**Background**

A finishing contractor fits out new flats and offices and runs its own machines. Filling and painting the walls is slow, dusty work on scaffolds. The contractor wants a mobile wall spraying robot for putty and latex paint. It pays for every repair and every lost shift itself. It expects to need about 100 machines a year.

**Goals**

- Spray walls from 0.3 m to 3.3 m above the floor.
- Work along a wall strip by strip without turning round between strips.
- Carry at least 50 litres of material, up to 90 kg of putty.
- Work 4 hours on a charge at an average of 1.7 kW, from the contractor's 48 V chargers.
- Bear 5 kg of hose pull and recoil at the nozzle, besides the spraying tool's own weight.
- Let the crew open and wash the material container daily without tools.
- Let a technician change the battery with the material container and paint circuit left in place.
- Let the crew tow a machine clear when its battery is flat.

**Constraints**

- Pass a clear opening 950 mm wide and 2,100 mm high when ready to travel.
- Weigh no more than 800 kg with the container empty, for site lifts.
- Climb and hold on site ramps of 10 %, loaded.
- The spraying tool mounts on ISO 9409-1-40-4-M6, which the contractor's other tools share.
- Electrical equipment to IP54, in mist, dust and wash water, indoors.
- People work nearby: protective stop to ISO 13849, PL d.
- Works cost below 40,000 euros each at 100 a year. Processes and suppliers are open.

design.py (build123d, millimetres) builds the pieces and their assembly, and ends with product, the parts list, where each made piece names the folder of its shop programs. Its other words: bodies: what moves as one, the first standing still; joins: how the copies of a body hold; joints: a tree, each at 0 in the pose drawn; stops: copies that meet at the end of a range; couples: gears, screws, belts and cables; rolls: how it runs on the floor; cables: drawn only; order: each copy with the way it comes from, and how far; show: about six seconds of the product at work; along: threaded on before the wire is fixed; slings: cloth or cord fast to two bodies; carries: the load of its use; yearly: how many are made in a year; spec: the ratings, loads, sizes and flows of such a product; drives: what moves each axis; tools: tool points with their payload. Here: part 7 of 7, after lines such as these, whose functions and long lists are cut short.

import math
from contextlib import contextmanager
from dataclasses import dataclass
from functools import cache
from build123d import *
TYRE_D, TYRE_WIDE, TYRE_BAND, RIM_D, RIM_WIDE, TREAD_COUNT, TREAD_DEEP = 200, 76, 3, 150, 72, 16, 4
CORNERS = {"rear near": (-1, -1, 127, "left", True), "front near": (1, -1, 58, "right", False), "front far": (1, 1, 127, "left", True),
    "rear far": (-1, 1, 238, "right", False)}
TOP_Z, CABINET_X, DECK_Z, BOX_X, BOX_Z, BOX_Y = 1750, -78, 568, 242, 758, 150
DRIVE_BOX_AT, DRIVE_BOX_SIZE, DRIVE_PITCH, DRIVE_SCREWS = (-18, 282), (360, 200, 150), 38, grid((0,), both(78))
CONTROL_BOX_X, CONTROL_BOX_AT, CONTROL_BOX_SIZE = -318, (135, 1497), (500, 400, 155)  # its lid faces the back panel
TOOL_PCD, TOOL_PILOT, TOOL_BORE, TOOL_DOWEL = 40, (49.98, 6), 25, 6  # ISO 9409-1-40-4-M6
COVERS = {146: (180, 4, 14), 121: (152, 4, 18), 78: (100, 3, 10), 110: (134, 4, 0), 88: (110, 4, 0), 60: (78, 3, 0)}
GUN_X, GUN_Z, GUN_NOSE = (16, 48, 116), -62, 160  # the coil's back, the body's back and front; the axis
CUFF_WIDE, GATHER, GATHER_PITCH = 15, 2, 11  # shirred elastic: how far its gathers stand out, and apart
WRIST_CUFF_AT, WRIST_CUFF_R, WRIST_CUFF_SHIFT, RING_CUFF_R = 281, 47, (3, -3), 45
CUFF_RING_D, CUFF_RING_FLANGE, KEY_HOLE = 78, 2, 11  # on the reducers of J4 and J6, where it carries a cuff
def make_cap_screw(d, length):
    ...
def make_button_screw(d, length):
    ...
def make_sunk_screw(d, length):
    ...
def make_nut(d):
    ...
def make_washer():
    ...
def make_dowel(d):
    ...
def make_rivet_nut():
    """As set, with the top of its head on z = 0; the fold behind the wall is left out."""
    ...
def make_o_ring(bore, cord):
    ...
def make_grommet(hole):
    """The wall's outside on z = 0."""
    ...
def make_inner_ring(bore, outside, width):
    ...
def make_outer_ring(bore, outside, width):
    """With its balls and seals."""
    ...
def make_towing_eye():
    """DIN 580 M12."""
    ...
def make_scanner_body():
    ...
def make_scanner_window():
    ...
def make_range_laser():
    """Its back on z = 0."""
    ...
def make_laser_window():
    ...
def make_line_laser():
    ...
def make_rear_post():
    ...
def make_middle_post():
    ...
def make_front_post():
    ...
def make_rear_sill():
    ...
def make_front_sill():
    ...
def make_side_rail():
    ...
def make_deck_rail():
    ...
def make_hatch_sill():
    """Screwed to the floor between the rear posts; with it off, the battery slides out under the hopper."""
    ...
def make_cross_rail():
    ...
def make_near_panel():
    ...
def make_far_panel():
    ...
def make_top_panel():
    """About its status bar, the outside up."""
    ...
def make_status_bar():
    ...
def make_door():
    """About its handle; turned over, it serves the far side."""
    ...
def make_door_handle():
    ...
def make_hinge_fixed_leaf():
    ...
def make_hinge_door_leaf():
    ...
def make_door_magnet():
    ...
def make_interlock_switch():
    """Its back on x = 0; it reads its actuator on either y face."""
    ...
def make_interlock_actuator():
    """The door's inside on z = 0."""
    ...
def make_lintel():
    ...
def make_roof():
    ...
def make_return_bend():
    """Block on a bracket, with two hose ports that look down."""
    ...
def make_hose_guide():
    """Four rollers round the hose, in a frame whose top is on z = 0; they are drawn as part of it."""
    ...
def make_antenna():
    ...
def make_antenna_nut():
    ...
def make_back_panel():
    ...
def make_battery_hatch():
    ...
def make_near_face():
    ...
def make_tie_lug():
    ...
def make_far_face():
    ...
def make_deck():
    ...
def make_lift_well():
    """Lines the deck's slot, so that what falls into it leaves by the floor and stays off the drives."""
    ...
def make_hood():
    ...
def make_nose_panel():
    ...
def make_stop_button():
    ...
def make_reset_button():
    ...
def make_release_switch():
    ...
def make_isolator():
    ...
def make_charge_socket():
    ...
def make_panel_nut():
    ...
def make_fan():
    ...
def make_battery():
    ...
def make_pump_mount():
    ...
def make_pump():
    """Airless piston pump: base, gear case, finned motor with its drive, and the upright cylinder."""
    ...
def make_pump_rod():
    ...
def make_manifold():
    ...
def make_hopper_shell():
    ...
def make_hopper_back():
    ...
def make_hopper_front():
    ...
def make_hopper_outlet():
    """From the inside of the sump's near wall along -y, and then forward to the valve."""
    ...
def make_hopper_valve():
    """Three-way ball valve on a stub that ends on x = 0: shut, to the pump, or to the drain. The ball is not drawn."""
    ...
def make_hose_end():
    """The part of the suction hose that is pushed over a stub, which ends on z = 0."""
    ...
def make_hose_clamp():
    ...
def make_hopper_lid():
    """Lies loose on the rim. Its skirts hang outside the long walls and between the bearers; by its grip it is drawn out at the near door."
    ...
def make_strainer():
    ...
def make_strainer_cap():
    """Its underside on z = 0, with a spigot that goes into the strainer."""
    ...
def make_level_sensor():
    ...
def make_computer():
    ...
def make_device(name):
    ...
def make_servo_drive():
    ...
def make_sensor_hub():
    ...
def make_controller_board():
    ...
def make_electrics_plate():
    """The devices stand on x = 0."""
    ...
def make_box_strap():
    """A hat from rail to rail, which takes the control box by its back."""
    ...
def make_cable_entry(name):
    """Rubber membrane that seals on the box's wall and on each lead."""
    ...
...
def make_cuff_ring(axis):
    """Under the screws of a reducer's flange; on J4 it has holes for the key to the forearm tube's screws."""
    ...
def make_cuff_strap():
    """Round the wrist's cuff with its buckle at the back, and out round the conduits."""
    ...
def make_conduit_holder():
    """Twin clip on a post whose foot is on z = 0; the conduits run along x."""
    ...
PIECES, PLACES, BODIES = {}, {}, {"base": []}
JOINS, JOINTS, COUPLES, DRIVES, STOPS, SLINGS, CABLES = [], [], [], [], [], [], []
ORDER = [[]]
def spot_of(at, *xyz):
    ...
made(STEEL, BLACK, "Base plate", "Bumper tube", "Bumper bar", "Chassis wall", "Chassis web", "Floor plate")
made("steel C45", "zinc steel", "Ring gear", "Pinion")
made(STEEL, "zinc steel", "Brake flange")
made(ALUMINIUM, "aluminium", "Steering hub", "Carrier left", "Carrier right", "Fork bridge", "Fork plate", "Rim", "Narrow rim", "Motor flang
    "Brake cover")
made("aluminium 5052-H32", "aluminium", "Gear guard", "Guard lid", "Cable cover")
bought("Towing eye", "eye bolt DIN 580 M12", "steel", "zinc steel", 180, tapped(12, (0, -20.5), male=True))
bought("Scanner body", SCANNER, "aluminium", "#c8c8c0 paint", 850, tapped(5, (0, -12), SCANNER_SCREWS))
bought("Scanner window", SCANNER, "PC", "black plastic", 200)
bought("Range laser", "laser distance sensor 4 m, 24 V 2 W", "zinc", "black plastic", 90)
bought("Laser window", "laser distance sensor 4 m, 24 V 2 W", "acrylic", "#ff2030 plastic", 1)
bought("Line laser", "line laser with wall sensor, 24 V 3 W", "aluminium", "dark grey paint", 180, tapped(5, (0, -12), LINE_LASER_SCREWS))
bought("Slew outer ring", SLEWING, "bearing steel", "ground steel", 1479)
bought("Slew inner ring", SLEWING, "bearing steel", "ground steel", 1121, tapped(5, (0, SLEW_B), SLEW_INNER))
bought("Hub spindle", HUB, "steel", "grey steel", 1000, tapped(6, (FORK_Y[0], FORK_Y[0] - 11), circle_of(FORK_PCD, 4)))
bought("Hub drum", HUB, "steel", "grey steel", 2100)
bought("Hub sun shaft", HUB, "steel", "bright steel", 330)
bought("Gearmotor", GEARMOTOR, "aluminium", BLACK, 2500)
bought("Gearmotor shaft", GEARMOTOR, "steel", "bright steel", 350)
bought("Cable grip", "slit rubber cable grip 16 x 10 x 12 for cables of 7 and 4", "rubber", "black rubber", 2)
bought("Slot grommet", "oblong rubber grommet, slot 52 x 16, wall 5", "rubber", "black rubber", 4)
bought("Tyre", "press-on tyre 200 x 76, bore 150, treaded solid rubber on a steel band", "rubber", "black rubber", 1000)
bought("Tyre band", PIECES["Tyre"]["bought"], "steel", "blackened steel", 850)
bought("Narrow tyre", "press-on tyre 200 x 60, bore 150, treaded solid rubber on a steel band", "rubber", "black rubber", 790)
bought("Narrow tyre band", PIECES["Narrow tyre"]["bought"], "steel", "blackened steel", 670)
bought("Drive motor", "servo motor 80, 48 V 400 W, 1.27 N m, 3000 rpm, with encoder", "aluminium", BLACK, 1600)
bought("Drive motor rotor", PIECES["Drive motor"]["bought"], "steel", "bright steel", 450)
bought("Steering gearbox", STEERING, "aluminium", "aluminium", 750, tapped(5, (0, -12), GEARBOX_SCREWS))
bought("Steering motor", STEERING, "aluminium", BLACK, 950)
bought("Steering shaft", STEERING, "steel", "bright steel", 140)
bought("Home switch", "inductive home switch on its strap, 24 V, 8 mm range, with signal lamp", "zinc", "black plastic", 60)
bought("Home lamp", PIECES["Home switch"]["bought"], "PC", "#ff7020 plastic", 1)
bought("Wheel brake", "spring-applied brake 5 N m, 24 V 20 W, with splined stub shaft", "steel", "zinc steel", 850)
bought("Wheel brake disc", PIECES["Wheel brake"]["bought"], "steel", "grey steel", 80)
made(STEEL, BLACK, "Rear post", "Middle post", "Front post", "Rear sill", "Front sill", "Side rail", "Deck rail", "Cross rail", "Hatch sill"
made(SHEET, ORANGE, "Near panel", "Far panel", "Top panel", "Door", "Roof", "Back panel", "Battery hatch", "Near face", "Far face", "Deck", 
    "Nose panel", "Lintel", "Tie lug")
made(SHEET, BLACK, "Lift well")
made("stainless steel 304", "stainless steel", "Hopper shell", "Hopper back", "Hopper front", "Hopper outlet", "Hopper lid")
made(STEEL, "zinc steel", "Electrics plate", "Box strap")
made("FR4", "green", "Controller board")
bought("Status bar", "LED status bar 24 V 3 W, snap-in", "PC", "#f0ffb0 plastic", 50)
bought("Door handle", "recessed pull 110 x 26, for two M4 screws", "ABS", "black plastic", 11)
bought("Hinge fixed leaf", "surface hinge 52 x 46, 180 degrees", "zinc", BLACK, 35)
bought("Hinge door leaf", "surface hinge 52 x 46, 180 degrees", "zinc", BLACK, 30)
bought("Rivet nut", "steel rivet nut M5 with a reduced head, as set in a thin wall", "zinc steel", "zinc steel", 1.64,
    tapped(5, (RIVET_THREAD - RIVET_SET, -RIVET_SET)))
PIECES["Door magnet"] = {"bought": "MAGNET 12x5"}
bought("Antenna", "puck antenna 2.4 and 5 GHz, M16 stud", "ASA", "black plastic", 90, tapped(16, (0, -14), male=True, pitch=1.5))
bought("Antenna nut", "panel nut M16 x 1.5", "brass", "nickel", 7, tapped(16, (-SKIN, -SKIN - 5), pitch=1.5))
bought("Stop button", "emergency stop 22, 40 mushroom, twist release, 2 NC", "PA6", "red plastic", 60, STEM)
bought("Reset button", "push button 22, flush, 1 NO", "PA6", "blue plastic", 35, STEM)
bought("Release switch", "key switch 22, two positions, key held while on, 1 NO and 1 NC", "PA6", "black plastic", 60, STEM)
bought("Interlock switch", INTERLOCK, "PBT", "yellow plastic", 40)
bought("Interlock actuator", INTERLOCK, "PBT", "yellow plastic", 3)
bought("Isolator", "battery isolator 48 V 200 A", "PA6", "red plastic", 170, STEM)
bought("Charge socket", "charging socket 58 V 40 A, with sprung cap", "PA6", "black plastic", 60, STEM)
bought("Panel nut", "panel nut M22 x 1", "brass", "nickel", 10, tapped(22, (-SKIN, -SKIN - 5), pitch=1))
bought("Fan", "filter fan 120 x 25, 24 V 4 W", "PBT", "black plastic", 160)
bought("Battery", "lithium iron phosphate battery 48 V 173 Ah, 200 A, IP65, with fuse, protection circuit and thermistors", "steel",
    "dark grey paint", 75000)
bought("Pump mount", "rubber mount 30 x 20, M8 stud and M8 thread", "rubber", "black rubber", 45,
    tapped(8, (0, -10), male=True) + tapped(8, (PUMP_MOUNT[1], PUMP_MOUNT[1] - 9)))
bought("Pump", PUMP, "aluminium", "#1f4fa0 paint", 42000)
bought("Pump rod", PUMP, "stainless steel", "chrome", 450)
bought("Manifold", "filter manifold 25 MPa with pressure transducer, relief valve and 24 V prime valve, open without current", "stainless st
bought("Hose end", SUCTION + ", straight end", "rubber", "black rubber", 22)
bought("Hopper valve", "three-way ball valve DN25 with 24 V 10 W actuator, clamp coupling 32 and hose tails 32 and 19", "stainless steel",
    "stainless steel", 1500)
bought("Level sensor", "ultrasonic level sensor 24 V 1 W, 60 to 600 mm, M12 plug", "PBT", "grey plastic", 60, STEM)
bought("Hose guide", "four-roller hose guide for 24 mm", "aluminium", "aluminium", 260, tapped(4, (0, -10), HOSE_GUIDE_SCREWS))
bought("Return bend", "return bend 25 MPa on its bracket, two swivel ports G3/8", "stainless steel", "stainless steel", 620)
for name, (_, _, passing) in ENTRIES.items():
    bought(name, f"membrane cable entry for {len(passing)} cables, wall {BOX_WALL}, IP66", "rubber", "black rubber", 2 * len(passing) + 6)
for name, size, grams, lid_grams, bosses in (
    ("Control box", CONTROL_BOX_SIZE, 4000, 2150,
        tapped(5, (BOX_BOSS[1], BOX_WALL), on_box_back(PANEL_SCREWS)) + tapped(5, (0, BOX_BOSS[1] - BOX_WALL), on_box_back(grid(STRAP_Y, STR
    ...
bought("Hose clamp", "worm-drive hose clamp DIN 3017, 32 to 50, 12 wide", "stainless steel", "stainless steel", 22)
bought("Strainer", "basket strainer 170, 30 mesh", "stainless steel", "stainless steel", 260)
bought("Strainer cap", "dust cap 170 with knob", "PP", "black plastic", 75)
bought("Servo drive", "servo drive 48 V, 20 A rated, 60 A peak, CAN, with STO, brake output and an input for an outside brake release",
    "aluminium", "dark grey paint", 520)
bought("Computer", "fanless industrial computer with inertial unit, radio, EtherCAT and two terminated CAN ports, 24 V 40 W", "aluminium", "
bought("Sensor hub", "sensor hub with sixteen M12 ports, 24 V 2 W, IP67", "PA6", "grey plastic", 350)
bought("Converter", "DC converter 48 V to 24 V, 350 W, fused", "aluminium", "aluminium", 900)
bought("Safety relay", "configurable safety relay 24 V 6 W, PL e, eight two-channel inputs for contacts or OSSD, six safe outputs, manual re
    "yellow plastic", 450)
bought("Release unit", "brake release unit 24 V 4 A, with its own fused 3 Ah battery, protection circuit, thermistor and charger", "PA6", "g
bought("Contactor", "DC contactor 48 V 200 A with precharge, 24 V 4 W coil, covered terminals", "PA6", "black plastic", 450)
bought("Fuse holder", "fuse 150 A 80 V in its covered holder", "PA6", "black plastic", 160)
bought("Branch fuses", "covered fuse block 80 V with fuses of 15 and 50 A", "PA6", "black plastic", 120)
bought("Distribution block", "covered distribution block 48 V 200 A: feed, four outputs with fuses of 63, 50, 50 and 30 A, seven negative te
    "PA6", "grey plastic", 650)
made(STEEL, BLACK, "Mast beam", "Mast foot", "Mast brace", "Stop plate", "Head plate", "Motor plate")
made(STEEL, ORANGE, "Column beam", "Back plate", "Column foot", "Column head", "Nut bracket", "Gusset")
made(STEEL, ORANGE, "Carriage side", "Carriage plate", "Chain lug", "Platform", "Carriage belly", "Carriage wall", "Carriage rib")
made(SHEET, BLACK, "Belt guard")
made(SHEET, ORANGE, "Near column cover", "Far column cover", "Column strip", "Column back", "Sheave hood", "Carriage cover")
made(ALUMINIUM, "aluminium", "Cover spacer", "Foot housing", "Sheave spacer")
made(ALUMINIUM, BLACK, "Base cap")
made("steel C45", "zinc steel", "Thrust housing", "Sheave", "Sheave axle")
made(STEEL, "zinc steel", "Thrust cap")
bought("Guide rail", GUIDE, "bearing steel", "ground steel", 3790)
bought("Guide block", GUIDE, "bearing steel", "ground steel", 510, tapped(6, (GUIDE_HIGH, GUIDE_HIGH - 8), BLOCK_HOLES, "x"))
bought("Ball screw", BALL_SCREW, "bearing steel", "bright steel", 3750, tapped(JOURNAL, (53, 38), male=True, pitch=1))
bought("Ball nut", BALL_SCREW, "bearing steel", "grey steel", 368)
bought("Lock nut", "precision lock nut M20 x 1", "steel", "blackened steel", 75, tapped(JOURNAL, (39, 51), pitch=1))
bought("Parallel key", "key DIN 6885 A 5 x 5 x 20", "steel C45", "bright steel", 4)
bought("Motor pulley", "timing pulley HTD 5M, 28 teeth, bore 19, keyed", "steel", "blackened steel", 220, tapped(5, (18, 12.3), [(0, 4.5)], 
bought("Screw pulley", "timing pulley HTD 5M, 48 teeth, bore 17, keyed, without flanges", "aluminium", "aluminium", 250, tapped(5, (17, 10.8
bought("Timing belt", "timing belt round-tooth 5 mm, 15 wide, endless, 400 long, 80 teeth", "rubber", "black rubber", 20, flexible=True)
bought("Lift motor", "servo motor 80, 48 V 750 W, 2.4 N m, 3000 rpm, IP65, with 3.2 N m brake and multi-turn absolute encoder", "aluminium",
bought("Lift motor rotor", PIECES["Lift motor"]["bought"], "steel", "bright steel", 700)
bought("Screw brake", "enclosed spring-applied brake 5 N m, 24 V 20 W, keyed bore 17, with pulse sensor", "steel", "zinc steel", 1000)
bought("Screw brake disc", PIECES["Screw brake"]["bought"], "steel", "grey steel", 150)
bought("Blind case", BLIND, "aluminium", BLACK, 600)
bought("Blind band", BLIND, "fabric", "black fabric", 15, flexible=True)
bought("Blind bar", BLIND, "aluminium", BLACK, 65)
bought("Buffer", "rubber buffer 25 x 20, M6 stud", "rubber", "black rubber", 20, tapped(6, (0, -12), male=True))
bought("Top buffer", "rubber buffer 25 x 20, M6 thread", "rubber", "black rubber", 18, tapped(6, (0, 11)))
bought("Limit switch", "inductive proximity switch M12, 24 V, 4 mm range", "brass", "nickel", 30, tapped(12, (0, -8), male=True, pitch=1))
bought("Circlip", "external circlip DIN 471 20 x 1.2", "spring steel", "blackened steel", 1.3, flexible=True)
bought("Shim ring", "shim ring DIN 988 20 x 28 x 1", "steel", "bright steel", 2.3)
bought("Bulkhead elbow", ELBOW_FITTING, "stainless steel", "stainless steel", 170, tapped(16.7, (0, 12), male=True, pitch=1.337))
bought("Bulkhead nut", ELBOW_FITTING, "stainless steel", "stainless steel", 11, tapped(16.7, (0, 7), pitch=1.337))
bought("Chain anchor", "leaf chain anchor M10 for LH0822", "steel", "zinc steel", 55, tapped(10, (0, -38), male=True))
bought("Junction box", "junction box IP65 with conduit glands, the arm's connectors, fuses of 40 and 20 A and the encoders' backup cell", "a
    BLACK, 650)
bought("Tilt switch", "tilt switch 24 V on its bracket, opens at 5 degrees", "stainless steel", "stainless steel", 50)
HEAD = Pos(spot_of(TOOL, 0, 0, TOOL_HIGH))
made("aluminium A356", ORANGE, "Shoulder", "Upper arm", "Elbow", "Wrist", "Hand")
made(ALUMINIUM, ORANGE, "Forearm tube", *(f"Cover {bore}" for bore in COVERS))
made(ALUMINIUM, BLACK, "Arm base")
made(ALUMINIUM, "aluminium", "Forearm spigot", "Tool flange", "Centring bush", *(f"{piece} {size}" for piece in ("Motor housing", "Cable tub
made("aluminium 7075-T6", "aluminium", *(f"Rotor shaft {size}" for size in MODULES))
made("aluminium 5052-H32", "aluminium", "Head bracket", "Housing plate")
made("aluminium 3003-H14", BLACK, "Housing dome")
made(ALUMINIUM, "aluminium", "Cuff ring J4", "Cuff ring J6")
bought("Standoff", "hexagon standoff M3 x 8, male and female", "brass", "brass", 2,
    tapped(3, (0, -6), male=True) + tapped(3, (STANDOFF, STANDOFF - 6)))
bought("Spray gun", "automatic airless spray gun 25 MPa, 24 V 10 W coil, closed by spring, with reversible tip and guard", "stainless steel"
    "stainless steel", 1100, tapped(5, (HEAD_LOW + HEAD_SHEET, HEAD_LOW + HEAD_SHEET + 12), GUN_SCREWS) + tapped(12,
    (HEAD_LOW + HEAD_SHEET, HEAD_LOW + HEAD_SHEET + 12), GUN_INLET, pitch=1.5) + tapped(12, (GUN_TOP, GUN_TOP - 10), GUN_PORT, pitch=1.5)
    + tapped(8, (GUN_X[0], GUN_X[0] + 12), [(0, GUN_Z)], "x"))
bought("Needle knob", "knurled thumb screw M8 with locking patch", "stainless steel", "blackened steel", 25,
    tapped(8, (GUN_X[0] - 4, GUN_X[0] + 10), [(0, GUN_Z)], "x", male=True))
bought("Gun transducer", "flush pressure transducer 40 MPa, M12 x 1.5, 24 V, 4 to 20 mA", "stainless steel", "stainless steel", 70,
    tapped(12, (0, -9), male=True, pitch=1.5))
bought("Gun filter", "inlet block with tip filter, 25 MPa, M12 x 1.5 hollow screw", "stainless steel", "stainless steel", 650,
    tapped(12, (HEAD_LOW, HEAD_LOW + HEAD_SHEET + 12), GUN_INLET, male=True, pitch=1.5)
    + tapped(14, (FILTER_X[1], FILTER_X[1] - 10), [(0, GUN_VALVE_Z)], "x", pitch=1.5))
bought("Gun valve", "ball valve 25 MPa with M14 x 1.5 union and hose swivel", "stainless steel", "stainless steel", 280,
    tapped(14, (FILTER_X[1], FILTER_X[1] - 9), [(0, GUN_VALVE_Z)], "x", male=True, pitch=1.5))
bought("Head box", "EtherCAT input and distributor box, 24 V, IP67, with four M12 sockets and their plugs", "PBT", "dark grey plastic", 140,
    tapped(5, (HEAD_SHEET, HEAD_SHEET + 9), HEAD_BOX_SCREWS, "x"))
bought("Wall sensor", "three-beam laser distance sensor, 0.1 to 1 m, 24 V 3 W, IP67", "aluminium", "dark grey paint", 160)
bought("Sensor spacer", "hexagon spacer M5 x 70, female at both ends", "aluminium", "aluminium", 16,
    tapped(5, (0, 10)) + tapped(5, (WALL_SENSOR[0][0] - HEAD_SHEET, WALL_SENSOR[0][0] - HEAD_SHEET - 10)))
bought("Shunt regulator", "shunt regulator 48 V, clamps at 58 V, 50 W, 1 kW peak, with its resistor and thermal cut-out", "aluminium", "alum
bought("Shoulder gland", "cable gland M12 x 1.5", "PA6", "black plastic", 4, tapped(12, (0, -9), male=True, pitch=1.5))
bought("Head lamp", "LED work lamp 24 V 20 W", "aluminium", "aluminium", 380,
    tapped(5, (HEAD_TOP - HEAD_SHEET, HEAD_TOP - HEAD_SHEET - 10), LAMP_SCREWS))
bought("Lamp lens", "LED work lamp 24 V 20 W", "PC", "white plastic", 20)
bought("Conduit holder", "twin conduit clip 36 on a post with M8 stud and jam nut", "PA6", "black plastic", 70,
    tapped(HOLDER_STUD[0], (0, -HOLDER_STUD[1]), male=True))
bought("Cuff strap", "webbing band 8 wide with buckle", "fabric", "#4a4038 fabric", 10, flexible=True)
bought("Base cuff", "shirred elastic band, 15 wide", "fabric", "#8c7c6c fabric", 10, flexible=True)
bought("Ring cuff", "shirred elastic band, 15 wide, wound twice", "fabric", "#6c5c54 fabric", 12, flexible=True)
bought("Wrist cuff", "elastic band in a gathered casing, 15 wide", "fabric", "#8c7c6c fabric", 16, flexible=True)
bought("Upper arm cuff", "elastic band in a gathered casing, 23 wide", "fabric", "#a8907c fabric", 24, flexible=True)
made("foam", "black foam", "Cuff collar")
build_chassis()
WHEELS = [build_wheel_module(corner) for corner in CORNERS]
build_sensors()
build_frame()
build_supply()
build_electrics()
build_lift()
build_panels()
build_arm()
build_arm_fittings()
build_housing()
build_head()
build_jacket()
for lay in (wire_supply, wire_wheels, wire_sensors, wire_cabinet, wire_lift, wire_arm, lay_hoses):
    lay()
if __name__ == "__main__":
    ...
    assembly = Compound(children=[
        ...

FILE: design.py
        *[at * make_towing_eye() for at in PLACES["Towing eye"]],  # Towing eye
        *[at * make_scanner_body() for at in PLACES["Scanner body"]],  # Scanner body
        *[at * make_scanner_window() for at in PLACES["Scanner window"]],  # Scanner window
        *[at * make_line_laser() for at in PLACES["Line laser"]],  # Line laser
        *[at * make_range_laser() for at in PLACES["Range laser"]],  # Range laser
        *[at * make_laser_window() for at in PLACES["Laser window"]],  # Laser window
        *[at * make_button_screw(4, 30) for at in PLACES["Button screw M4x30"]],  # Button screw M4x30
        *[at * make_rear_post() for at in PLACES["Rear post"]],  # Rear post
        *[at * make_rear_sill() for at in PLACES["Rear sill"]],  # Rear sill
        *[at * make_side_rail() for at in PLACES["Side rail"]],  # Side rail
        *[at * make_middle_post() for at in PLACES["Middle post"]],  # Middle post
        *[at * make_front_sill() for at in PLACES["Front sill"]],  # Front sill
        *[at * make_deck_rail() for at in PLACES["Deck rail"]],  # Deck rail
        *[at * make_front_post() for at in PLACES["Front post"]],  # Front post
        *[at * make_cross_rail() for at in PLACES["Cross rail"]],  # Cross rail
        PLACES["Hatch sill"][0] * make_hatch_sill(),  # Hatch sill-1
        *[at * make_rivet_nut() for at in PLACES["Rivet nut"]],  # Rivet nut
        *[at * make_cap_screw(8, 12) for at in PLACES["Cap screw M8x12"]],  # Cap screw M8x12
        PLACES["Battery"][0] * make_battery(),  # Battery-1
        *[at * make_cap_screw(8, 14) for at in PLACES["Cap screw M8x14"]],  # Cap screw M8x14
        PLACES["Drive box"][0] * make_drive_box(),  # Drive box-1
        PLACES["Feed entry"][0] * make_cable_entry("Feed entry"),  # Feed entry-1
        PLACES["Wheel entry"][0] * make_cable_entry("Wheel entry"),  # Wheel entry-1
        *[at * make_servo_drive() for at in PLACES["Servo drive"]],  # Servo drive
        *[at * make_cap_screw(4, 14) for at in PLACES["Cap screw M4x14"]],  # Cap screw M4x14
        PLACES["Drive box lid"][0] * make_box_lid(DRIVE_BOX_SIZE),  # Drive box lid-1
        *[at * make_button_screw(5, 12) for at in PLACES["Button screw M5x12"]],  # Button screw M5x12
        PLACES["Sensor hub"][0] * make_sensor_hub(),  # Sensor hub-1
        *[at * make_cap_screw(4, 10) for at in PLACES["Cap screw M4x10"]],  # Cap screw M4x10
        *[at * make_pump_mount() for at in PLACES["Pump mount"]],  # Pump mount
        PLACES["Pump"][0] * make_pump(),  # Pump-1
        PLACES["Pump rod"][0] * make_pump_rod(),  # Pump rod-1
        *[at * make_hose_end() for at in PLACES["Hose end"]],  # Hose end
        *[at * make_hose_clamp() for at in PLACES["Hose clamp"]],  # Hose clamp
        PLACES["Manifold"][0] * make_manifold(),  # Manifold-1
        *[at * make_cap_screw(8, 16) for at in PLACES["Cap screw M8x16"]],  # Cap screw M8x16
        PLACES["Hopper shell"][0] * make_hopper_shell(),  # Hopper shell-1
        PLACES["Hopper back"][0] * make_hopper_back(),  # Hopper back-1
        PLACES["Hopper front"][0] * make_hopper_front(),  # Hopper front-1
        PLACES["Hopper outlet"][0] * make_hopper_outlet(),  # Hopper outlet-1
        PLACES["Grommet 18"][0] * make_grommet(18),  # Grommet 18-1
        PLACES["Hopper valve"][0] * make_hopper_valve(),  # Hopper valve-1
        PLACES["Return bend"][0] * make_return_bend(),  # Return bend-1
        *[at * make_box_strap() for at in PLACES["Box strap"]],  # Box strap
        *[at * make_cap_screw(5, 16) for at in PLACES["Cap screw M5x16"]],  # Cap screw M5x16
        PLACES["Control box"][0] * make_control_box(),  # Control box-1
        PLACES["Floor entry"][0] * make_cable_entry("Floor entry"),  # Floor entry-1
        PLACES["Wall entry"][0] * make_cable_entry("Wall entry"),  # Wall entry-1
        PLACES["Electrics plate"][0] * make_electrics_plate(),  # Electrics plate-1
        PLACES["Computer"][0] * make_computer(),  # Computer-1
        *[at * make_cap_screw(4, 8) for at in PLACES["Cap screw M4x8"]],  # Cap screw M4x8
        PLACES["Converter"][0] * make_device("Converter"),  # Converter-1
        PLACES["Safety relay"][0] * make_device("Safety relay"),  # Safety relay-1
        PLACES["Contactor"][0] * make_device("Contactor"),  # Contactor-1
        PLACES["Fuse holder"][0] * make_device("Fuse holder"),  # Fuse holder-1
        PLACES["Distribution block"][0] * make_device("Distribution block"),  # Distribution block-1
        PLACES["Branch fuses"][0] * make_device("Branch fuses"),  # Branch fuses-1
        PLACES["Release unit"][0] * make_device("Release unit"),  # Release unit-1
        *[at * make_standoff() for at in PLACES["Standoff"]],  # Standoff
        PLACES["Controller board"][0] * make_controller_board(),  # Controller board-1
        *[at * make_button_screw(3, 6) for at in PLACES["Button screw M3x6"]],  # Button screw M3x6
        *[at * make_button_screw(5, 10) for at in PLACES["Button screw M5x10"]],  # Button screw M5x10
        PLACES["Control box lid"][0] * make_box_lid(CONTROL_BOX_SIZE),  # Control box lid-1
        *[at * make_interlock_switch() for at in PLACES["Interlock switch"]],  # Interlock switch
        *[at * make_button_screw(5, 25) for at in PLACES["Button screw M5x25"]],  # Button screw M5x25
        PLACES["Mast foot"][0] * make_mast_foot(),  # Mast foot-1
        *[at * make_mast_beam() for at in PLACES["Mast beam"]],  # Mast beam
        *[at * make_mast_brace() for at in PLACES["Mast brace"]],  # Mast brace
        PLACES["Stop plate"][0] * make_stop_plate(),  # Stop plate-1
        PLACES["Head plate"][0] * make_head_plate(),  # Head plate-1
        PLACES["Motor plate"][0] * make_motor_plate(),  # Motor plate-1
        PLACES["Blind case"][0] * make_blind_case(),  # Blind case-1
        *[at * make_limit_switch() for at in PLACES["Limit switch"]],  # Limit switch
        *[at * make_guide_block() for at in PLACES["Guide block"]],  # Guide block
        *[at * make_guide_rail() for at in PLACES["Guide rail"]],  # Guide rail
        *[at * make_cap_screw(6, 20) for at in PLACES["Cap screw M6x20"]],  # Cap screw M6x20
        *[at * make_buffer() for at in PLACES["Buffer"]],  # Buffer
        *[at * make_chain_anchor() for at in PLACES["Chain anchor"]],  # Chain anchor
        *[at * make_nut(10) for at in PLACES["Nut M10"]],  # Nut M10
        PLACES["Back plate"][0] * make_back_plate(),  # Back plate-1
        PLACES["Nut bracket"][0] * make_nut_bracket(),  # Nut bracket-1
        *[at * make_gusset() for at in PLACES["Gusset"]],  # Gusset
        *[at * make_column_beam() for at in PLACES["Column beam"]],  # Column beam
        PLACES["Column foot"][0] * make_column_foot(),  # Column foot-1
        PLACES["Column head"][0] * make_column_head(),  # Column head-1
        PLACES["Column back"][0] * make_column_back(),  # Column back-1
        PLACES["Grommet 32"][0] * make_grommet(32),  # Grommet 32-1
        PLACES["Sheave"][0] * make_sheave(),  # Sheave-1
        *[at * make_inner_ring(20, 42, 12) for at in PLACES["Inner ring 20x42x12"]],  # Inner ring 20x42x12
        *[at * make_outer_ring(20, 42, 12) for at in PLACES["Outer ring 20x42x12"]],  # Outer ring 20x42x12
        *[at * make_sheave_spacer() for at in PLACES["Sheave spacer"]],  # Sheave spacer
        PLACES["Sheave axle"][0] * make_sheave_axle(),  # Sheave axle-1
        *[at * make_shim_ring() for at in PLACES["Shim ring"]],  # Shim ring
        *[at * make_circlip() for at in PLACES["Circlip"]],  # Circlip
        *[at * make_top_buffer() for at in PLACES["Top buffer"]],  # Top buffer
        *[at * make_cap_screw(6, 25) for at in PLACES["Cap screw M6x25"]],  # Cap screw M6x25
        *[at * make_cap_screw(6, 16) for at in PLACES["Cap screw M6x16"]],  # Cap screw M6x16
        PLACES["Thrust housing"][0] * make_thrust_housing(),  # Thrust housing-1
        PLACES["Ball screw"][0] * make_ball_screw(),  # Ball screw-1
        PLACES["Ball nut"][0] * make_ball_nut(),  # Ball nut-1
        *[at * make_inner_ring(20, 47, 14) for at in PLACES["Inner ring 20x47x14"]],  # Inner ring 20x47x14
        *[at * make_outer_ring(20, 47, 14) for at in PLACES["Outer ring 20x47x14"]],  # Outer ring 20x47x14
        PLACES["Thrust cap"][0] * make_thrust_cap(),  # Thrust cap-1
        PLACES["Lock nut"][0] * make_lock_nut(),  # Lock nut-1
        *[at * make_parallel_key() for at in PLACES["Parallel key"]],  # Parallel key
        PLACES["Foot housing"][0] * make_foot_housing(),  # Foot housing-1
        *[at * make_washer() for at in PLACES["Washer M6"]],  # Washer M6
        PLACES["Screw brake"][0] * make_screw_brake(),  # Screw brake-1
        PLACES["Screw brake disc"][0] * make_screw_brake_disc(),  # Screw brake disc-1
        *[at * make_cap_screw(4, 50) for at in PLACES["Cap screw M4x50"]],  # Cap screw M4x50
        PLACES["Lift motor"][0] * make_lift_motor(),  # Lift motor-1
        PLACES["Lift motor rotor"][0] * make_lift_motor_rotor(),  # Lift motor rotor-1
        *[at * make_nut(6) for at in PLACES["Nut M6"]],  # Nut M6
        PLACES["Motor pulley"][0] * make_motor_pulley(),  # Motor pulley-1
        PLACES["Screw pulley"][0] * make_screw_pulley(),  # Screw pulley-1
        PLACES["Timing belt"][0] * make_timing_belt(),  # Timing belt-1
        PLACES["Belt guard"][0] * make_belt_guard(),  # Belt guard-1
        PLACES["Sheave hood"][0] * make_sheave_hood(),  # Sheave hood-1
        PLACES["Blind bar"][0] * make_blind_bar(),  # Blind bar-1
        PLACES["Blind band"][0] * make_blind_band(),  # Blind band-1
        PLACES["Carriage plate"][0] * make_carriage_plate(),  # Carriage plate-1
        PLACES["Chain lug"][0] * make_chain_lug(),  # Chain lug-1
        *[at * make_carriage_side() for at in PLACES["Carriage side"]],  # Carriage side
        *[at * make_carriage_rib() for at in PLACES["Carriage rib"]],  # Carriage rib
        PLACES["Carriage belly"][0] * make_carriage_belly(),  # Carriage belly-1
        PLACES["Platform"][0] * make_platform(),  # Platform-1
        PLACES["Carriage wall"][0] * make_carriage_wall(),  # Carriage wall-1
        *[at * make_cover_spacer() for at in PLACES["Cover spacer"]],  # Cover spacer
        PLACES["Near column cover"][0] * make_near_column_cover(),  # Near column cover-1
        *[at * make_button_screw(6, 65) for at in PLACES["Button screw M6x65"]],  # Button screw M6x65
        PLACES["Far column cover"][0] * make_far_column_cover(),  # Far column cover-1
        PLACES["Bulkhead elbow"][0] * make_bulkhead_elbow(),  # Bulkhead elbow-1
        PLACES["Bulkhead nut"][0] * make_bulkhead_nut(),  # Bulkhead nut-1
        PLACES["Grommet 13"][0] * make_grommet(13),  # Grommet 13-1
        PLACES["Column strip"][0] * make_column_strip(),  # Column strip-1
        PLACES["Carriage cover"][0] * make_carriage_cover(),  # Carriage cover-1
        *[at * make_cap_screw(10, 25) for at in PLACES["Cap screw M10x25"]],  # Cap screw M10x25
        PLACES["Lift well"][0] * make_lift_well(),  # Lift well-1
        PLACES["Deck"][0] * make_deck(),  # Deck-1
        PLACES["Near face"][0] * make_near_face(),  # Near face-1
        PLACES["Tie lug"][0] * make_tie_lug(),  # Tie lug-1
        PLACES["Far face"][0] * make_far_face(),  # Far face-1
        *[at * make_grommet(44) for at in PLACES["Grommet 44"]],  # Grommet 44
        PLACES["Grommet 24"][0] * make_grommet(24),  # Grommet 24-1
        *[at * make_stop_button() for at in PLACES["Stop button"]],  # Stop button
        *[at * make_panel_nut() for at in PLACES["Panel nut"]],  # Panel nut
        PLACES["Roof"][0] * make_roof(),  # Roof-1
        PLACES["Lintel"][0] * make_lintel(),  # Lintel-1
        PLACES["Antenna"][0] * make_antenna(),  # Antenna-1
        PLACES["Antenna nut"][0] * make_antenna_nut(),  # Antenna nut-1
        PLACES["Hose guide"][0] * make_hose_guide(),  # Hose guide-1
        PLACES["Back panel"][0] * make_back_panel(),  # Back panel-1
        PLACES["Reset button"][0] * make_reset_button(),  # Reset button-1
        PLACES["Release switch"][0] * make_release_switch(),  # Release switch-1
        *[at * make_fan() for at in PLACES["Fan"]],  # Fan
        *[at * make_button_screw(4, 35) for at in PLACES["Button screw M4x35"]],  # Button screw M4x35
        *[at * make_nut(4) for at in PLACES["Nut M4"]],  # Nut M4
        PLACES["Battery hatch"][0] * make_battery_hatch(),  # Battery hatch-1
        PLACES["Isolator"][0] * make_isolator(),  # Isolator-1
        PLACES["Charge socket"][0] * make_charge_socket(),  # Charge socket-1
        PLACES["Near panel"][0] * make_near_panel(),  # Near panel-1
        PLACES["Far panel"][0] * make_far_panel(),  # Far panel-1
        PLACES["Hopper lid"][0] * make_hopper_lid(),  # Hopper lid-1
        PLACES["Level sensor"][0] * make_level_sensor(),  # Level sensor-1
        PLACES["Strainer"][0] * make_strainer(),  # Strainer-1
        PLACES["Strainer cap"][0] * make_strainer_cap(),  # Strainer cap-1
        *[at * make_top_panel() for at in PLACES["Top panel"]],  # Top panel
        *[at * make_status_bar() for at in PLACES["Status bar"]],  # Status bar
        *[at * make_door_magnet() for at in PLACES["Door magnet"]],  # Door magnet
        *[at * make_door() for at in PLACES["Door"]],  # Door
        *[at * make_door_handle() for at in PLACES["Door handle"]],  # Door handle
        *[at * make_interlock_actuator() for at in PLACES["Interlock actuator"]],  # Interlock actuator
        *[at * make_hinge_door_leaf() for at in PLACES["Hinge door leaf"]],  # Hinge door leaf
        *[at * make_hinge_fixed_leaf() for at in PLACES["Hinge fixed leaf"]],  # Hinge fixed leaf
        *[at * make_sunk_screw(5, 12) for at in PLACES["Sunk screw M5x12"]],  # Sunk screw M5x12
        *[at * make_nut(5) for at in PLACES["Nut M5"]],  # Nut M5
        *[at * make_sunk_screw(5, 16) for at in PLACES["Sunk screw M5x16"]],  # Sunk screw M5x16
        PLACES["Hood"][0] * make_hood(),  # Hood-1
        PLACES["Nose panel"][0] * make_nose_panel(),  # Nose panel-1
        *[at * make_dowel(8) for at in PLACES["Dowel 8"]],  # Dowel 8
        PLACES["Arm base"][0] * make_arm_base(),  # Arm base-1
        *[at * make_cap_screw(12, 35) for at in PLACES["Cap screw M12x35"]],  # Cap screw M12x35
        *[at * make_reducer_housing(40) for at in PLACES["Reducer housing 40 i100"]],  # Reducer housing 40 i100
        *[at * make_reducer_output(40) for at in PLACES["Reducer output 40 i100"]],  # Reducer output 40 i100
        *[at * make_reducer_input(40) for at in PLACES["Reducer input 40 i100"]],  # Reducer input 40 i100
        *[at * make_rotor_shaft(40) for at in PLACES["Rotor shaft 40"]],  # Rotor shaft 40
        *[at * make_motor_rotor(40) for at in PLACES["Motor rotor 40"]],  # Motor rotor 40
        *[at * make_cap_screw(4, 35) for at in PLACES["Cap screw M4x35"]],  # Cap screw M4x35
        *[at * make_motor_housing(40) for at in PLACES["Motor housing 40"]],  # Motor housing 40
        *[at * make_motor_stator(40) for at in PLACES["Motor stator 40"]],  # Motor stator 40
        *[at * make_inner_ring(40, 52, 7) for at in PLACES["Inner ring 40x52x7"]],  # Inner ring 40x52x7
        *[at * make_outer_ring(40, 52, 7) for at in PLACES["Outer ring 40x52x7"]],  # Outer ring 40x52x7
        *[at * make_brake_hub(40) for at in PLACES["Brake hub 40"]],  # Brake hub 40
        *[at * make_joint_brake(40) for at in PLACES["Joint brake 40"]],  # Joint brake 40
        *[at * make_brake_disc(40) for at in PLACES["Brake disc 40"]],  # Brake disc 40
        *[at * make_cap_screw(4, 25) for at in PLACES["Cap screw M4x25"]],  # Cap screw M4x25
        *[at * make_encoder_ring(40) for at in PLACES["Encoder ring 40"]],  # Encoder ring 40
        *[at * make_joint_drive(40) for at in PLACES["Joint drive 40"]],  # Joint drive 40
        *[at * make_locating_pin(40) for at in PLACES["Locating pin 6"]],  # Locating pin 6
        PLACES["Shoulder"][0] * make_shoulder(),  # Shoulder-1
        *[at * make_cable_tube(40) for at in PLACES["Cable tube 40"]],  # Cable tube 40
        PLACES["Cover 146"][0] * make_cover(146),  # Cover 146-1
        PLACES["O-ring 146"][0] * make_o_ring(142.7, 2),  # O-ring 146-1
        *[at * make_cover(110) for at in PLACES["Cover 110"]],  # Cover 110
        *[at * make_o_ring(106.7, 2) for at in PLACES["O-ring 110"]],  # O-ring 110
        PLACES["Upper arm"][0] * make_upper_arm(),  # Upper arm-1
        PLACES["Reducer housing 32 i100"][0] * make_reducer_housing(32),  # Reducer housing 32 i100-1
        PLACES["Reducer output 32 i100"][0] * make_reducer_output(32),  # Reducer output 32 i100-1
        PLACES["Reducer input 32 i100"][0] * make_reducer_input(32),  # Reducer input 32 i100-1
        PLACES["Rotor shaft 32"][0] * make_rotor_shaft(32),  # Rotor shaft 32-1
        PLACES["Motor rotor 32"][0] * make_motor_rotor(32),  # Motor rotor 32-1
        PLACES["Motor housing 32"][0] * make_motor_housing(32),  # Motor housing 32-1
        PLACES["Motor stator 32"][0] * make_motor_stator(32),  # Motor stator 32-1
        PLACES["Inner ring 30x42x7"][0] * make_inner_ring(30, 42, 7),  # Inner ring 30x42x7-1
        PLACES["Outer ring 30x42x7"][0] * make_outer_ring(30, 42, 7),  # Outer ring 30x42x7-1
        PLACES["Brake hub 32"][0] * make_brake_hub(32),  # Brake hub 32-1
        PLACES["Joint brake 32"][0] * make_joint_brake(32),  # Joint brake 32-1
        PLACES["Brake disc 32"][0] * make_brake_disc(32),  # Brake disc 32-1
        PLACES["Encoder ring 32"][0] * make_encoder_ring(32),  # Encoder ring 32-1
        PLACES["Joint drive 32"][0] * make_joint_drive(32),  # Joint drive 32-1
        *[at * make_cap_screw(5, 25) for at in PLACES["Cap screw M5x25"]],  # Cap screw M5x25
        PLACES["Cover 121"][0] * make_cover(121),  # Cover 121-1
        PLACES["O-ring 121"][0] * make_o_ring(117.7, 2),  # O-ring 121-1
        PLACES["Locating pin 5"][0] * make_locating_pin(32),  # Locating pin 5-1
        PLACES["Elbow"][0] * make_elbow(),  # Elbow-1
        PLACES["Cable tube 32"][0] * make_cable_tube(32),  # Cable tube 32-1
        *[at * make_reducer_housing(20) for at in PLACES["Reducer housing 20 i80"]],  # Reducer housing 20 i80
        *[at * make_reducer_output(20) for at in PLACES["Reducer output 20 i80"]],  # Reducer output 20 i80
        *[at * make_reducer_input(20) for at in PLACES["Reducer input 20 i80"]],  # Reducer input 20 i80
        *[at * make_rotor_shaft(20) for at in PLACES["Rotor shaft 20"]],  # Rotor shaft 20
        *[at * make_motor_rotor(20) for at in PLACES["Motor rotor 20"]],  # Motor rotor 20
        *[at * make_cap_screw(3, 20) for at in PLACES["Cap screw M3x20"]],  # Cap screw M3x20
        *[at * make_motor_housing(20) for at in PLACES["Motor housing 20"]],  # Motor housing 20
        *[at * make_motor_stator(20) for at in PLACES["Motor stator 20"]],  # Motor stator 20
        *[at * make_inner_ring(20, 32, 7) for at in PLACES["Inner ring 20x32x7"]],  # Inner ring 20x32x7
        *[at * make_outer_ring(20, 32, 7) for at in PLACES["Outer ring 20x32x7"]],  # Outer ring 20x32x7
        *[at * make_brake_hub(20) for at in PLACES["Brake hub 20"]],  # Brake hub 20
        *[at * make_joint_brake(20) for at in PLACES["Joint brake 20"]],  # Joint brake 20
        *[at * make_brake_disc(20) for at in PLACES["Brake disc 20"]],  # Brake disc 20
        *[at * make_encoder_ring(20) for at in PLACES["Encoder ring 20"]],  # Encoder ring 20
        *[at * make_joint_drive(20) for at in PLACES["Joint drive 20"]],  # Joint drive 20
        PLACES["Cover 88"][0] * make_cover(88),  # Cover 88-1
        PLACES["O-ring 88"][0] * make_o_ring(84.7, 2),  # O-ring 88-1
        PLACES["Conduit holder"][0] * make_conduit_holder(),  # Conduit holder-1
        *[at * make_locating_pin(20) for at in PLACES["Locating pin 4"]],  # Locating pin 4
        PLACES["Forearm spigot"][0] * make_forearm_spigot(),  # Forearm spigot-1
        *[at * make_cable_tube(20) for at in PLACES["Cable tube 20"]],  # Cable tube 20
        PLACES["Forearm tube"][0] * make_forearm_tube(),  # Forearm tube-1
        PLACES["Wrist"][0] * make_wrist(),  # Wrist-1
        *[at * make_cover(78) for at in PLACES["Cover 78"]],  # Cover 78
        *[at * make_o_ring(74.7, 2) for at in PLACES["O-ring 78"]],  # O-ring 78
        *[at * make_button_screw(3, 10) for at in PLACES["Button screw M3x10"]],  # Button screw M3x10
        PLACES["Hand"][0] * make_hand(),  # Hand-1
        PLACES["Reducer housing 20 i50"][0] * make_reducer_housing(20),  # Reducer housing 20 i50-1
        PLACES["Reducer output 20 i50"][0] * make_reducer_output(20),  # Reducer output 20 i50-1
        PLACES["Reducer input 20 i50"][0] * make_reducer_input(20),  # Reducer input 20 i50-1
        PLACES["Cover 60"][0] * make_cover(60),  # Cover 60-1
        PLACES["O-ring 60"][0] * make_o_ring(56.7, 2),  # O-ring 60-1
        PLACES["Tool flange"][0] * make_tool_flange(),  # Tool flange-1
        PLACES["Junction box"][0] * make_junction_box(),  # Junction box-1
        *[at * make_cap_screw(5, 12) for at in PLACES["Cap screw M5x12"]],  # Cap screw M5x12
        PLACES["Base cap"][0] * make_base_cap(),  # Base cap-1
        PLACES["Tilt switch"][0] * make_tilt_switch(),  # Tilt switch-1
        PLACES["Dowel 6"][0] * make_dowel(6),  # Dowel 6-1
        PLACES["Head bracket"][0] * make_head_bracket(),  # Head bracket-1
        PLACES["Centring bush"][0] * make_centring_bush(),  # Centring bush-1
        PLACES["Grommet 14"][0] * make_grommet(14),  # Grommet 14-1
        PLACES["Spray gun"][0] * make_spray_gun(),  # Spray gun-1
        PLACES["Gun transducer"][0] * make_gun_transducer(),  # Gun transducer-1
        PLACES["Needle knob"][0] * make_needle_knob(),  # Needle knob-1
        PLACES["Gun filter"][0] * make_gun_filter(),  # Gun filter-1
        PLACES["Gun valve"][0] * make_gun_valve(),  # Gun valve-1
        PLACES["Head box"][0] * make_head_box(),  # Head box-1
        PLACES["Wall sensor"][0] * make_wall_sensor(),  # Wall sensor-1
        *[at * make_sensor_spacer() for at in PLACES["Sensor spacer"]],  # Sensor spacer
        PLACES["Head lamp"][0] * make_head_lamp(),  # Head lamp-1
        PLACES["Lamp lens"][0] * make_lamp_lens(),  # Lamp lens-1
        PLACES["Shoulder gland"][0] * make_shoulder_gland(),  # Shoulder gland-1
        PLACES["Housing plate"][0] * make_housing_plate(),  # Housing plate-1
        PLACES["Shunt regulator"][0] * make_shunt_regulator(),  # Shunt regulator-1
        PLACES["Housing dome"][0] * make_housing_dome(),  # Housing dome-1
        PLACES["Cuff ring J4"][0] * make_cuff_ring("J4"),  # Cuff ring J4-1
        PLACES["Cuff ring J6"][0] * make_cuff_ring("J6"),  # Cuff ring J6-1
        *[at * make_cuff_collar() for at in PLACES["Cuff collar"]],  # Cuff collar
        PLACES["Base cuff"][0] * make_cuff(COVERS[110][0], COVERS[110][0] / 2 + 2 * GATHER),  # Base cuff-1
        PLACES["Upper arm cuff"][0] * make_upper_arm_cuff(),  # Upper arm cuff-1
        *[at * make_cuff(CUFF_RING_D, RING_CUFF_R) for at in PLACES["Ring cuff"]],  # Ring cuff
        PLACES["Wrist cuff"][0] * make_wrist_cuff(),  # Wrist cuff-1
        PLACES["Shoulder near gore 1"][0] * make_gore("shoulder", "near", 0),  # Shoulder near gore 1-1

        PLACES["Shoulder near gore 2"][0] * make_gore("shoulder", "near", 1),  # Shoulder near gore 2-1
        PLACES["Shoulder near gore 3"][0] * make_gore("shoulder", "near", 2),  # Shoulder near gore 3-1
        PLACES["Shoulder near gore 4"][0] * make_gore("shoulder", "near", 3),  # Shoulder near gore 4-1
        PLACES["Shoulder near gore 5"][0] * make_gore("shoulder", "near", 4),  # Shoulder near gore 5-1
        PLACES["Shoulder near gore 6"][0] * make_gore("shoulder", "near", 5),  # Shoulder near gore 6-1
        PLACES["Shoulder near gore 7"][0] * make_gore("shoulder", "near", 6),  # Shoulder near gore 7-1
        PLACES["Shoulder far gore 1"][0] * make_gore("shoulder", "far", 0),  # Shoulder far gore 1-1
        PLACES["Shoulder far gore 2"][0] * make_gore("shoulder", "far", 1),  # Shoulder far gore 2-1
        PLACES["Shoulder far gore 3"][0] * make_gore("shoulder", "far", 2),  # Shoulder far gore 3-1
        PLACES["Shoulder far gore 4"][0] * make_gore("shoulder", "far", 3),  # Shoulder far gore 4-1
        PLACES["Shoulder far gore 5"][0] * make_gore("shoulder", "far", 4),  # Shoulder far gore 5-1
        PLACES["Shoulder far gore 6"][0] * make_gore("shoulder", "far", 5),  # Shoulder far gore 6-1
        PLACES["Shoulder far gore 7"][0] * make_gore("shoulder", "far", 6),  # Shoulder far gore 7-1
        PLACES["Shoulder low gore 4"][0] * make_gore("shoulder", "low", 3),  # Shoulder low gore 4-1
        PLACES["Shoulder end panel"][0] * make_end_panel("shoulder"),  # Shoulder end panel-1
        PLACES["Elbow near gore 1"][0] * make_gore("elbow", "near", 0),  # Elbow near gore 1-1
        PLACES["Elbow near gore 2"][0] * make_gore("elbow", "near", 1),  # Elbow near gore 2-1
        PLACES["Elbow near gore 3"][0] * make_gore("elbow", "near", 2),  # Elbow near gore 3-1
        PLACES["Elbow near gore 4"][0] * make_gore("elbow", "near", 3),  # Elbow near gore 4-1
        PLACES["Elbow near gore 5"][0] * make_gore("elbow", "near", 4),  # Elbow near gore 5-1
        PLACES["Elbow near gore 6"][0] * make_gore("elbow", "near", 5),  # Elbow near gore 6-1
        PLACES["Elbow near gore 7"][0] * make_gore("elbow", "near", 6),  # Elbow near gore 7-1
        PLACES["Elbow far gore 1"][0] * make_gore("elbow", "far", 0),  # Elbow far gore 1-1
        PLACES["Elbow far gore 2"][0] * make_gore("elbow", "far", 1),  # Elbow far gore 2-1
        PLACES["Elbow far gore 3"][0] * make_gore("elbow", "far", 2),  # Elbow far gore 3-1
        PLACES["Elbow far gore 4"][0] * make_gore("elbow", "far", 3),  # Elbow far gore 4-1
        PLACES["Elbow far gore 5"][0] * make_gore("elbow", "far", 4),  # Elbow far gore 5-1
        PLACES["Elbow far gore 6"][0] * make_gore("elbow", "far", 5),  # Elbow far gore 6-1
        PLACES["Elbow far gore 7"][0] * make_gore("elbow", "far", 6),  # Elbow far gore 7-1
        PLACES["Elbow end panel"][0] * make_end_panel("elbow"),  # Elbow end panel-1
        PLACES["Wrist gore 1"][0] * make_gore("wrist", "", 0),  # Wrist gore 1-1
        PLACES["Wrist gore 2"][0] * make_gore("wrist", "", 1),  # Wrist gore 2-1
        PLACES["Wrist gore 3"][0] * make_gore("wrist", "", 2),  # Wrist gore 3-1
        PLACES["Wrist gore 4"][0] * make_gore("wrist", "", 3),  # Wrist gore 4-1
        PLACES["Wrist gore 5"][0] * make_gore("wrist", "", 4),  # Wrist gore 5-1
        PLACES["Wrist gore 6"][0] * make_gore("wrist", "", 5),  # Wrist gore 6-1
        PLACES["Wrist gore 7"][0] * make_gore("wrist", "", 6),  # Wrist gore 7-1
        PLACES["Wrist end panel"][0] * make_end_panel("wrist"),  # Wrist end panel-1
        PLACES["Forearm sleeve"][0] * make_sleeve("forearm"),  # Forearm sleeve-1
        PLACES["Hand sleeve"][0] * make_sleeve("hand"),  # Hand sleeve-1
        PLACES["Hand back panel"][0] * make_hand_panel("back"),  # Hand back panel-1
        PLACES["Hand front panel"][0] * make_hand_panel("front"),  # Hand front panel-1
        PLACES["Cuff strap"][0] * make_cuff_strap(),  # Cuff strap-1
    ])


def pose(lift, shoulder, elbow, **others):
    """J5 keeps the nozzle square to the wall."""
    return {"lift": lift, "J2": shoulder, "J3": elbow, "J5": elbow - shoulder, **others}


# Going up to the wall, the base crabs the way that one diagonal pair of wheels points; the other pair turns to it and keeps pace.
COURSE, APPROACH = CORNERS["rear near"][2] + 180, 300
FOLLOWERS = {corner: (COURSE - turn + 90) % 180 - 90 for corner, (_, _, turn, _, _) in CORNERS.items() if (COURSE - turn) % 180}
STEER = {f"{corner} steering": swing for corner, swing in FOLLOWERS.items()}
PACE = {f"{corner} wheel": round(math.degrees(2 * APPROACH / TYRE_D) * math.cos(math.radians(CORNERS[corner][2] + swing - COURSE)), 1) for corner, swing in FOLLOWERS.items()}
product = {
    "name": "Mobile wall spraying robot",
    "yearly": 100,
    "pieces": PIECES,
    "bodies": BODIES,
    "joins": JOINS,
    "joints": JOINTS,
    "stops": STOPS,
    "couples": COUPLES,
    "drives": DRIVES,
    "tools": [{"on": "Spray gun-1", "at": spot_of(HEAD, GUN_NOSE, 0, GUN_Z), "payload_kg": 5}],
    "rolls": {"along": spot_of(Rot(0, 0, COURSE), 1, 0, 0), "wheels": WHEELS[::2]},
    "slings": [["Blind band-1", "base", "column"], *SLINGS],
    # Supply rails and drivers
    # 48 V, 200 A: fused battery, isolator, 150 A fuse, contactor, distribution block; 35 mm2. The block has an output and a fuse for each branch:
    #   Pump with its own drive, 46 A, fuse 63 A, 16 mm2. Eight wheel and steering drives, 40 A, fuse 50 A, 10 mm2, from drive to
    #   drive; each has a hybrid cable to its motor and encoder, with the brake on all four wheels and the home switch on all four
    #   steering axes. Lift drive, 20 A, 60 A peak, fuse 30 A, 6 mm2, with cables to motor, encoder, both brakes and the screw's
    #   pulse sensor; it drops the brakes if screw and motor disagree, as when the belt breaks.
    #   Arm, 45 A, fuse 50 A, 10 mm2, through the first conduit to the junction box: from there 6 mm2 behind 40 A to J1, J2 and J3,
    #   and 2.5 mm2 behind 20 A to J4, J5 and J6. Each joint drive reads its encoder ring and has leads to its brake and its
    #   stator: three cores of 4 mm2 on J1 and J2, 2.5 mm2 on J3 and 1.5 mm2 on the wrist.
    #   A shunt regulator on the shoulder takes what the arm's drives give back once the contactor has dropped.
    #   Charge socket, 40 A, 10 mm2, behind its 50 A fuse, the main fuse and the isolator.
    # 24 V, 14 A: converter behind its 15 A fuse, ahead of the contactor, so that a stop leaves the controls alive. Computer, safety relay,
    #   controller board, the release unit's charger, the joint drives' logic and encoders (a cell in the junction box keeps their turn
    #   count when all is off), and the sensor hub with the scanners' data, four range lasers, two line lasers, two limit switches,
    #   pressure transducer, level sensor and hopper valve.
    #   The controller board switches two status bars, two fans, the head lamp, the gun's coil and the prime valve, and reads
    #   the tilt switch and the safety relay.
    #   The head box passes the lead through the arm on to lamp and coil, and reads the wall sensor and the gun's transducer.
    # Buses: EtherCAT from the computer through the six joint drives, with a branch from the junction box to the head box. One CAN line
    #   through the eight wheel drives, another through controller board, lift drive and pump; each is terminated in the computer and in
    #   its last drive.
    # Stop: two buttons, both scanners, both door switches and the release key, each on a two-channel input of the safety relay; none passes
    #   the sensor hub. Until the reset button is pressed it drops the contactor and every drive's STO input, and two of its contacts in
    #   series cut the 24 V of gun and prime valve: the brakes and the gun close by spring, and the prime valve opens and lets the
    #   line's pressure off into the hopper.
    # Towing: the key on the back panel puts the release unit's own battery on the four wheel brakes, 3.3 A for 50 minutes, whatever the
    #   state of main battery, fuses, drives and stop. The steering has no brake and is turned by hand; lift and arm stay braked.
    "cables": CABLES,
    "order": ORDER[0],  # screws get thread locker; cables and hoses go in with their parts, and have no steps here
    "show": [
        {"move": STEER, "seconds": 0.8},
        {"move": {"roll": APPROACH, **PACE, "J6": -90}, "seconds": 0.9},
        {"light": True, "move": {"J6": 0, "pump": 12}, "seconds": 0.4},
        {"move": pose(200, -63, -16, pump=-12), "seconds": 1.5},
        {"move": pose(400, -58, 59, pump=12), "seconds": 1.5},
        {"move": {"J1": 20, "J4": -30, "pump": -12}, "seconds": 0.5},
        {"move": pose(240, -45, -8, J1=0, J4=0, pump=0), "seconds": 1.2},
    ],
    "carries": [{"on": ["Hopper shell-1"], "newtons": 900}],  # a full load of putty
    "spec": {
        "grams": 650000,
        "size": [None, None, TOP_Z],
        "volts": 48,
        "watts": 1700,
        "run_hours": 4,
        "ip": 54,
        "mates": [["Tool flange-1", f"PCD {TOOL_PCD}"]],
    },
}
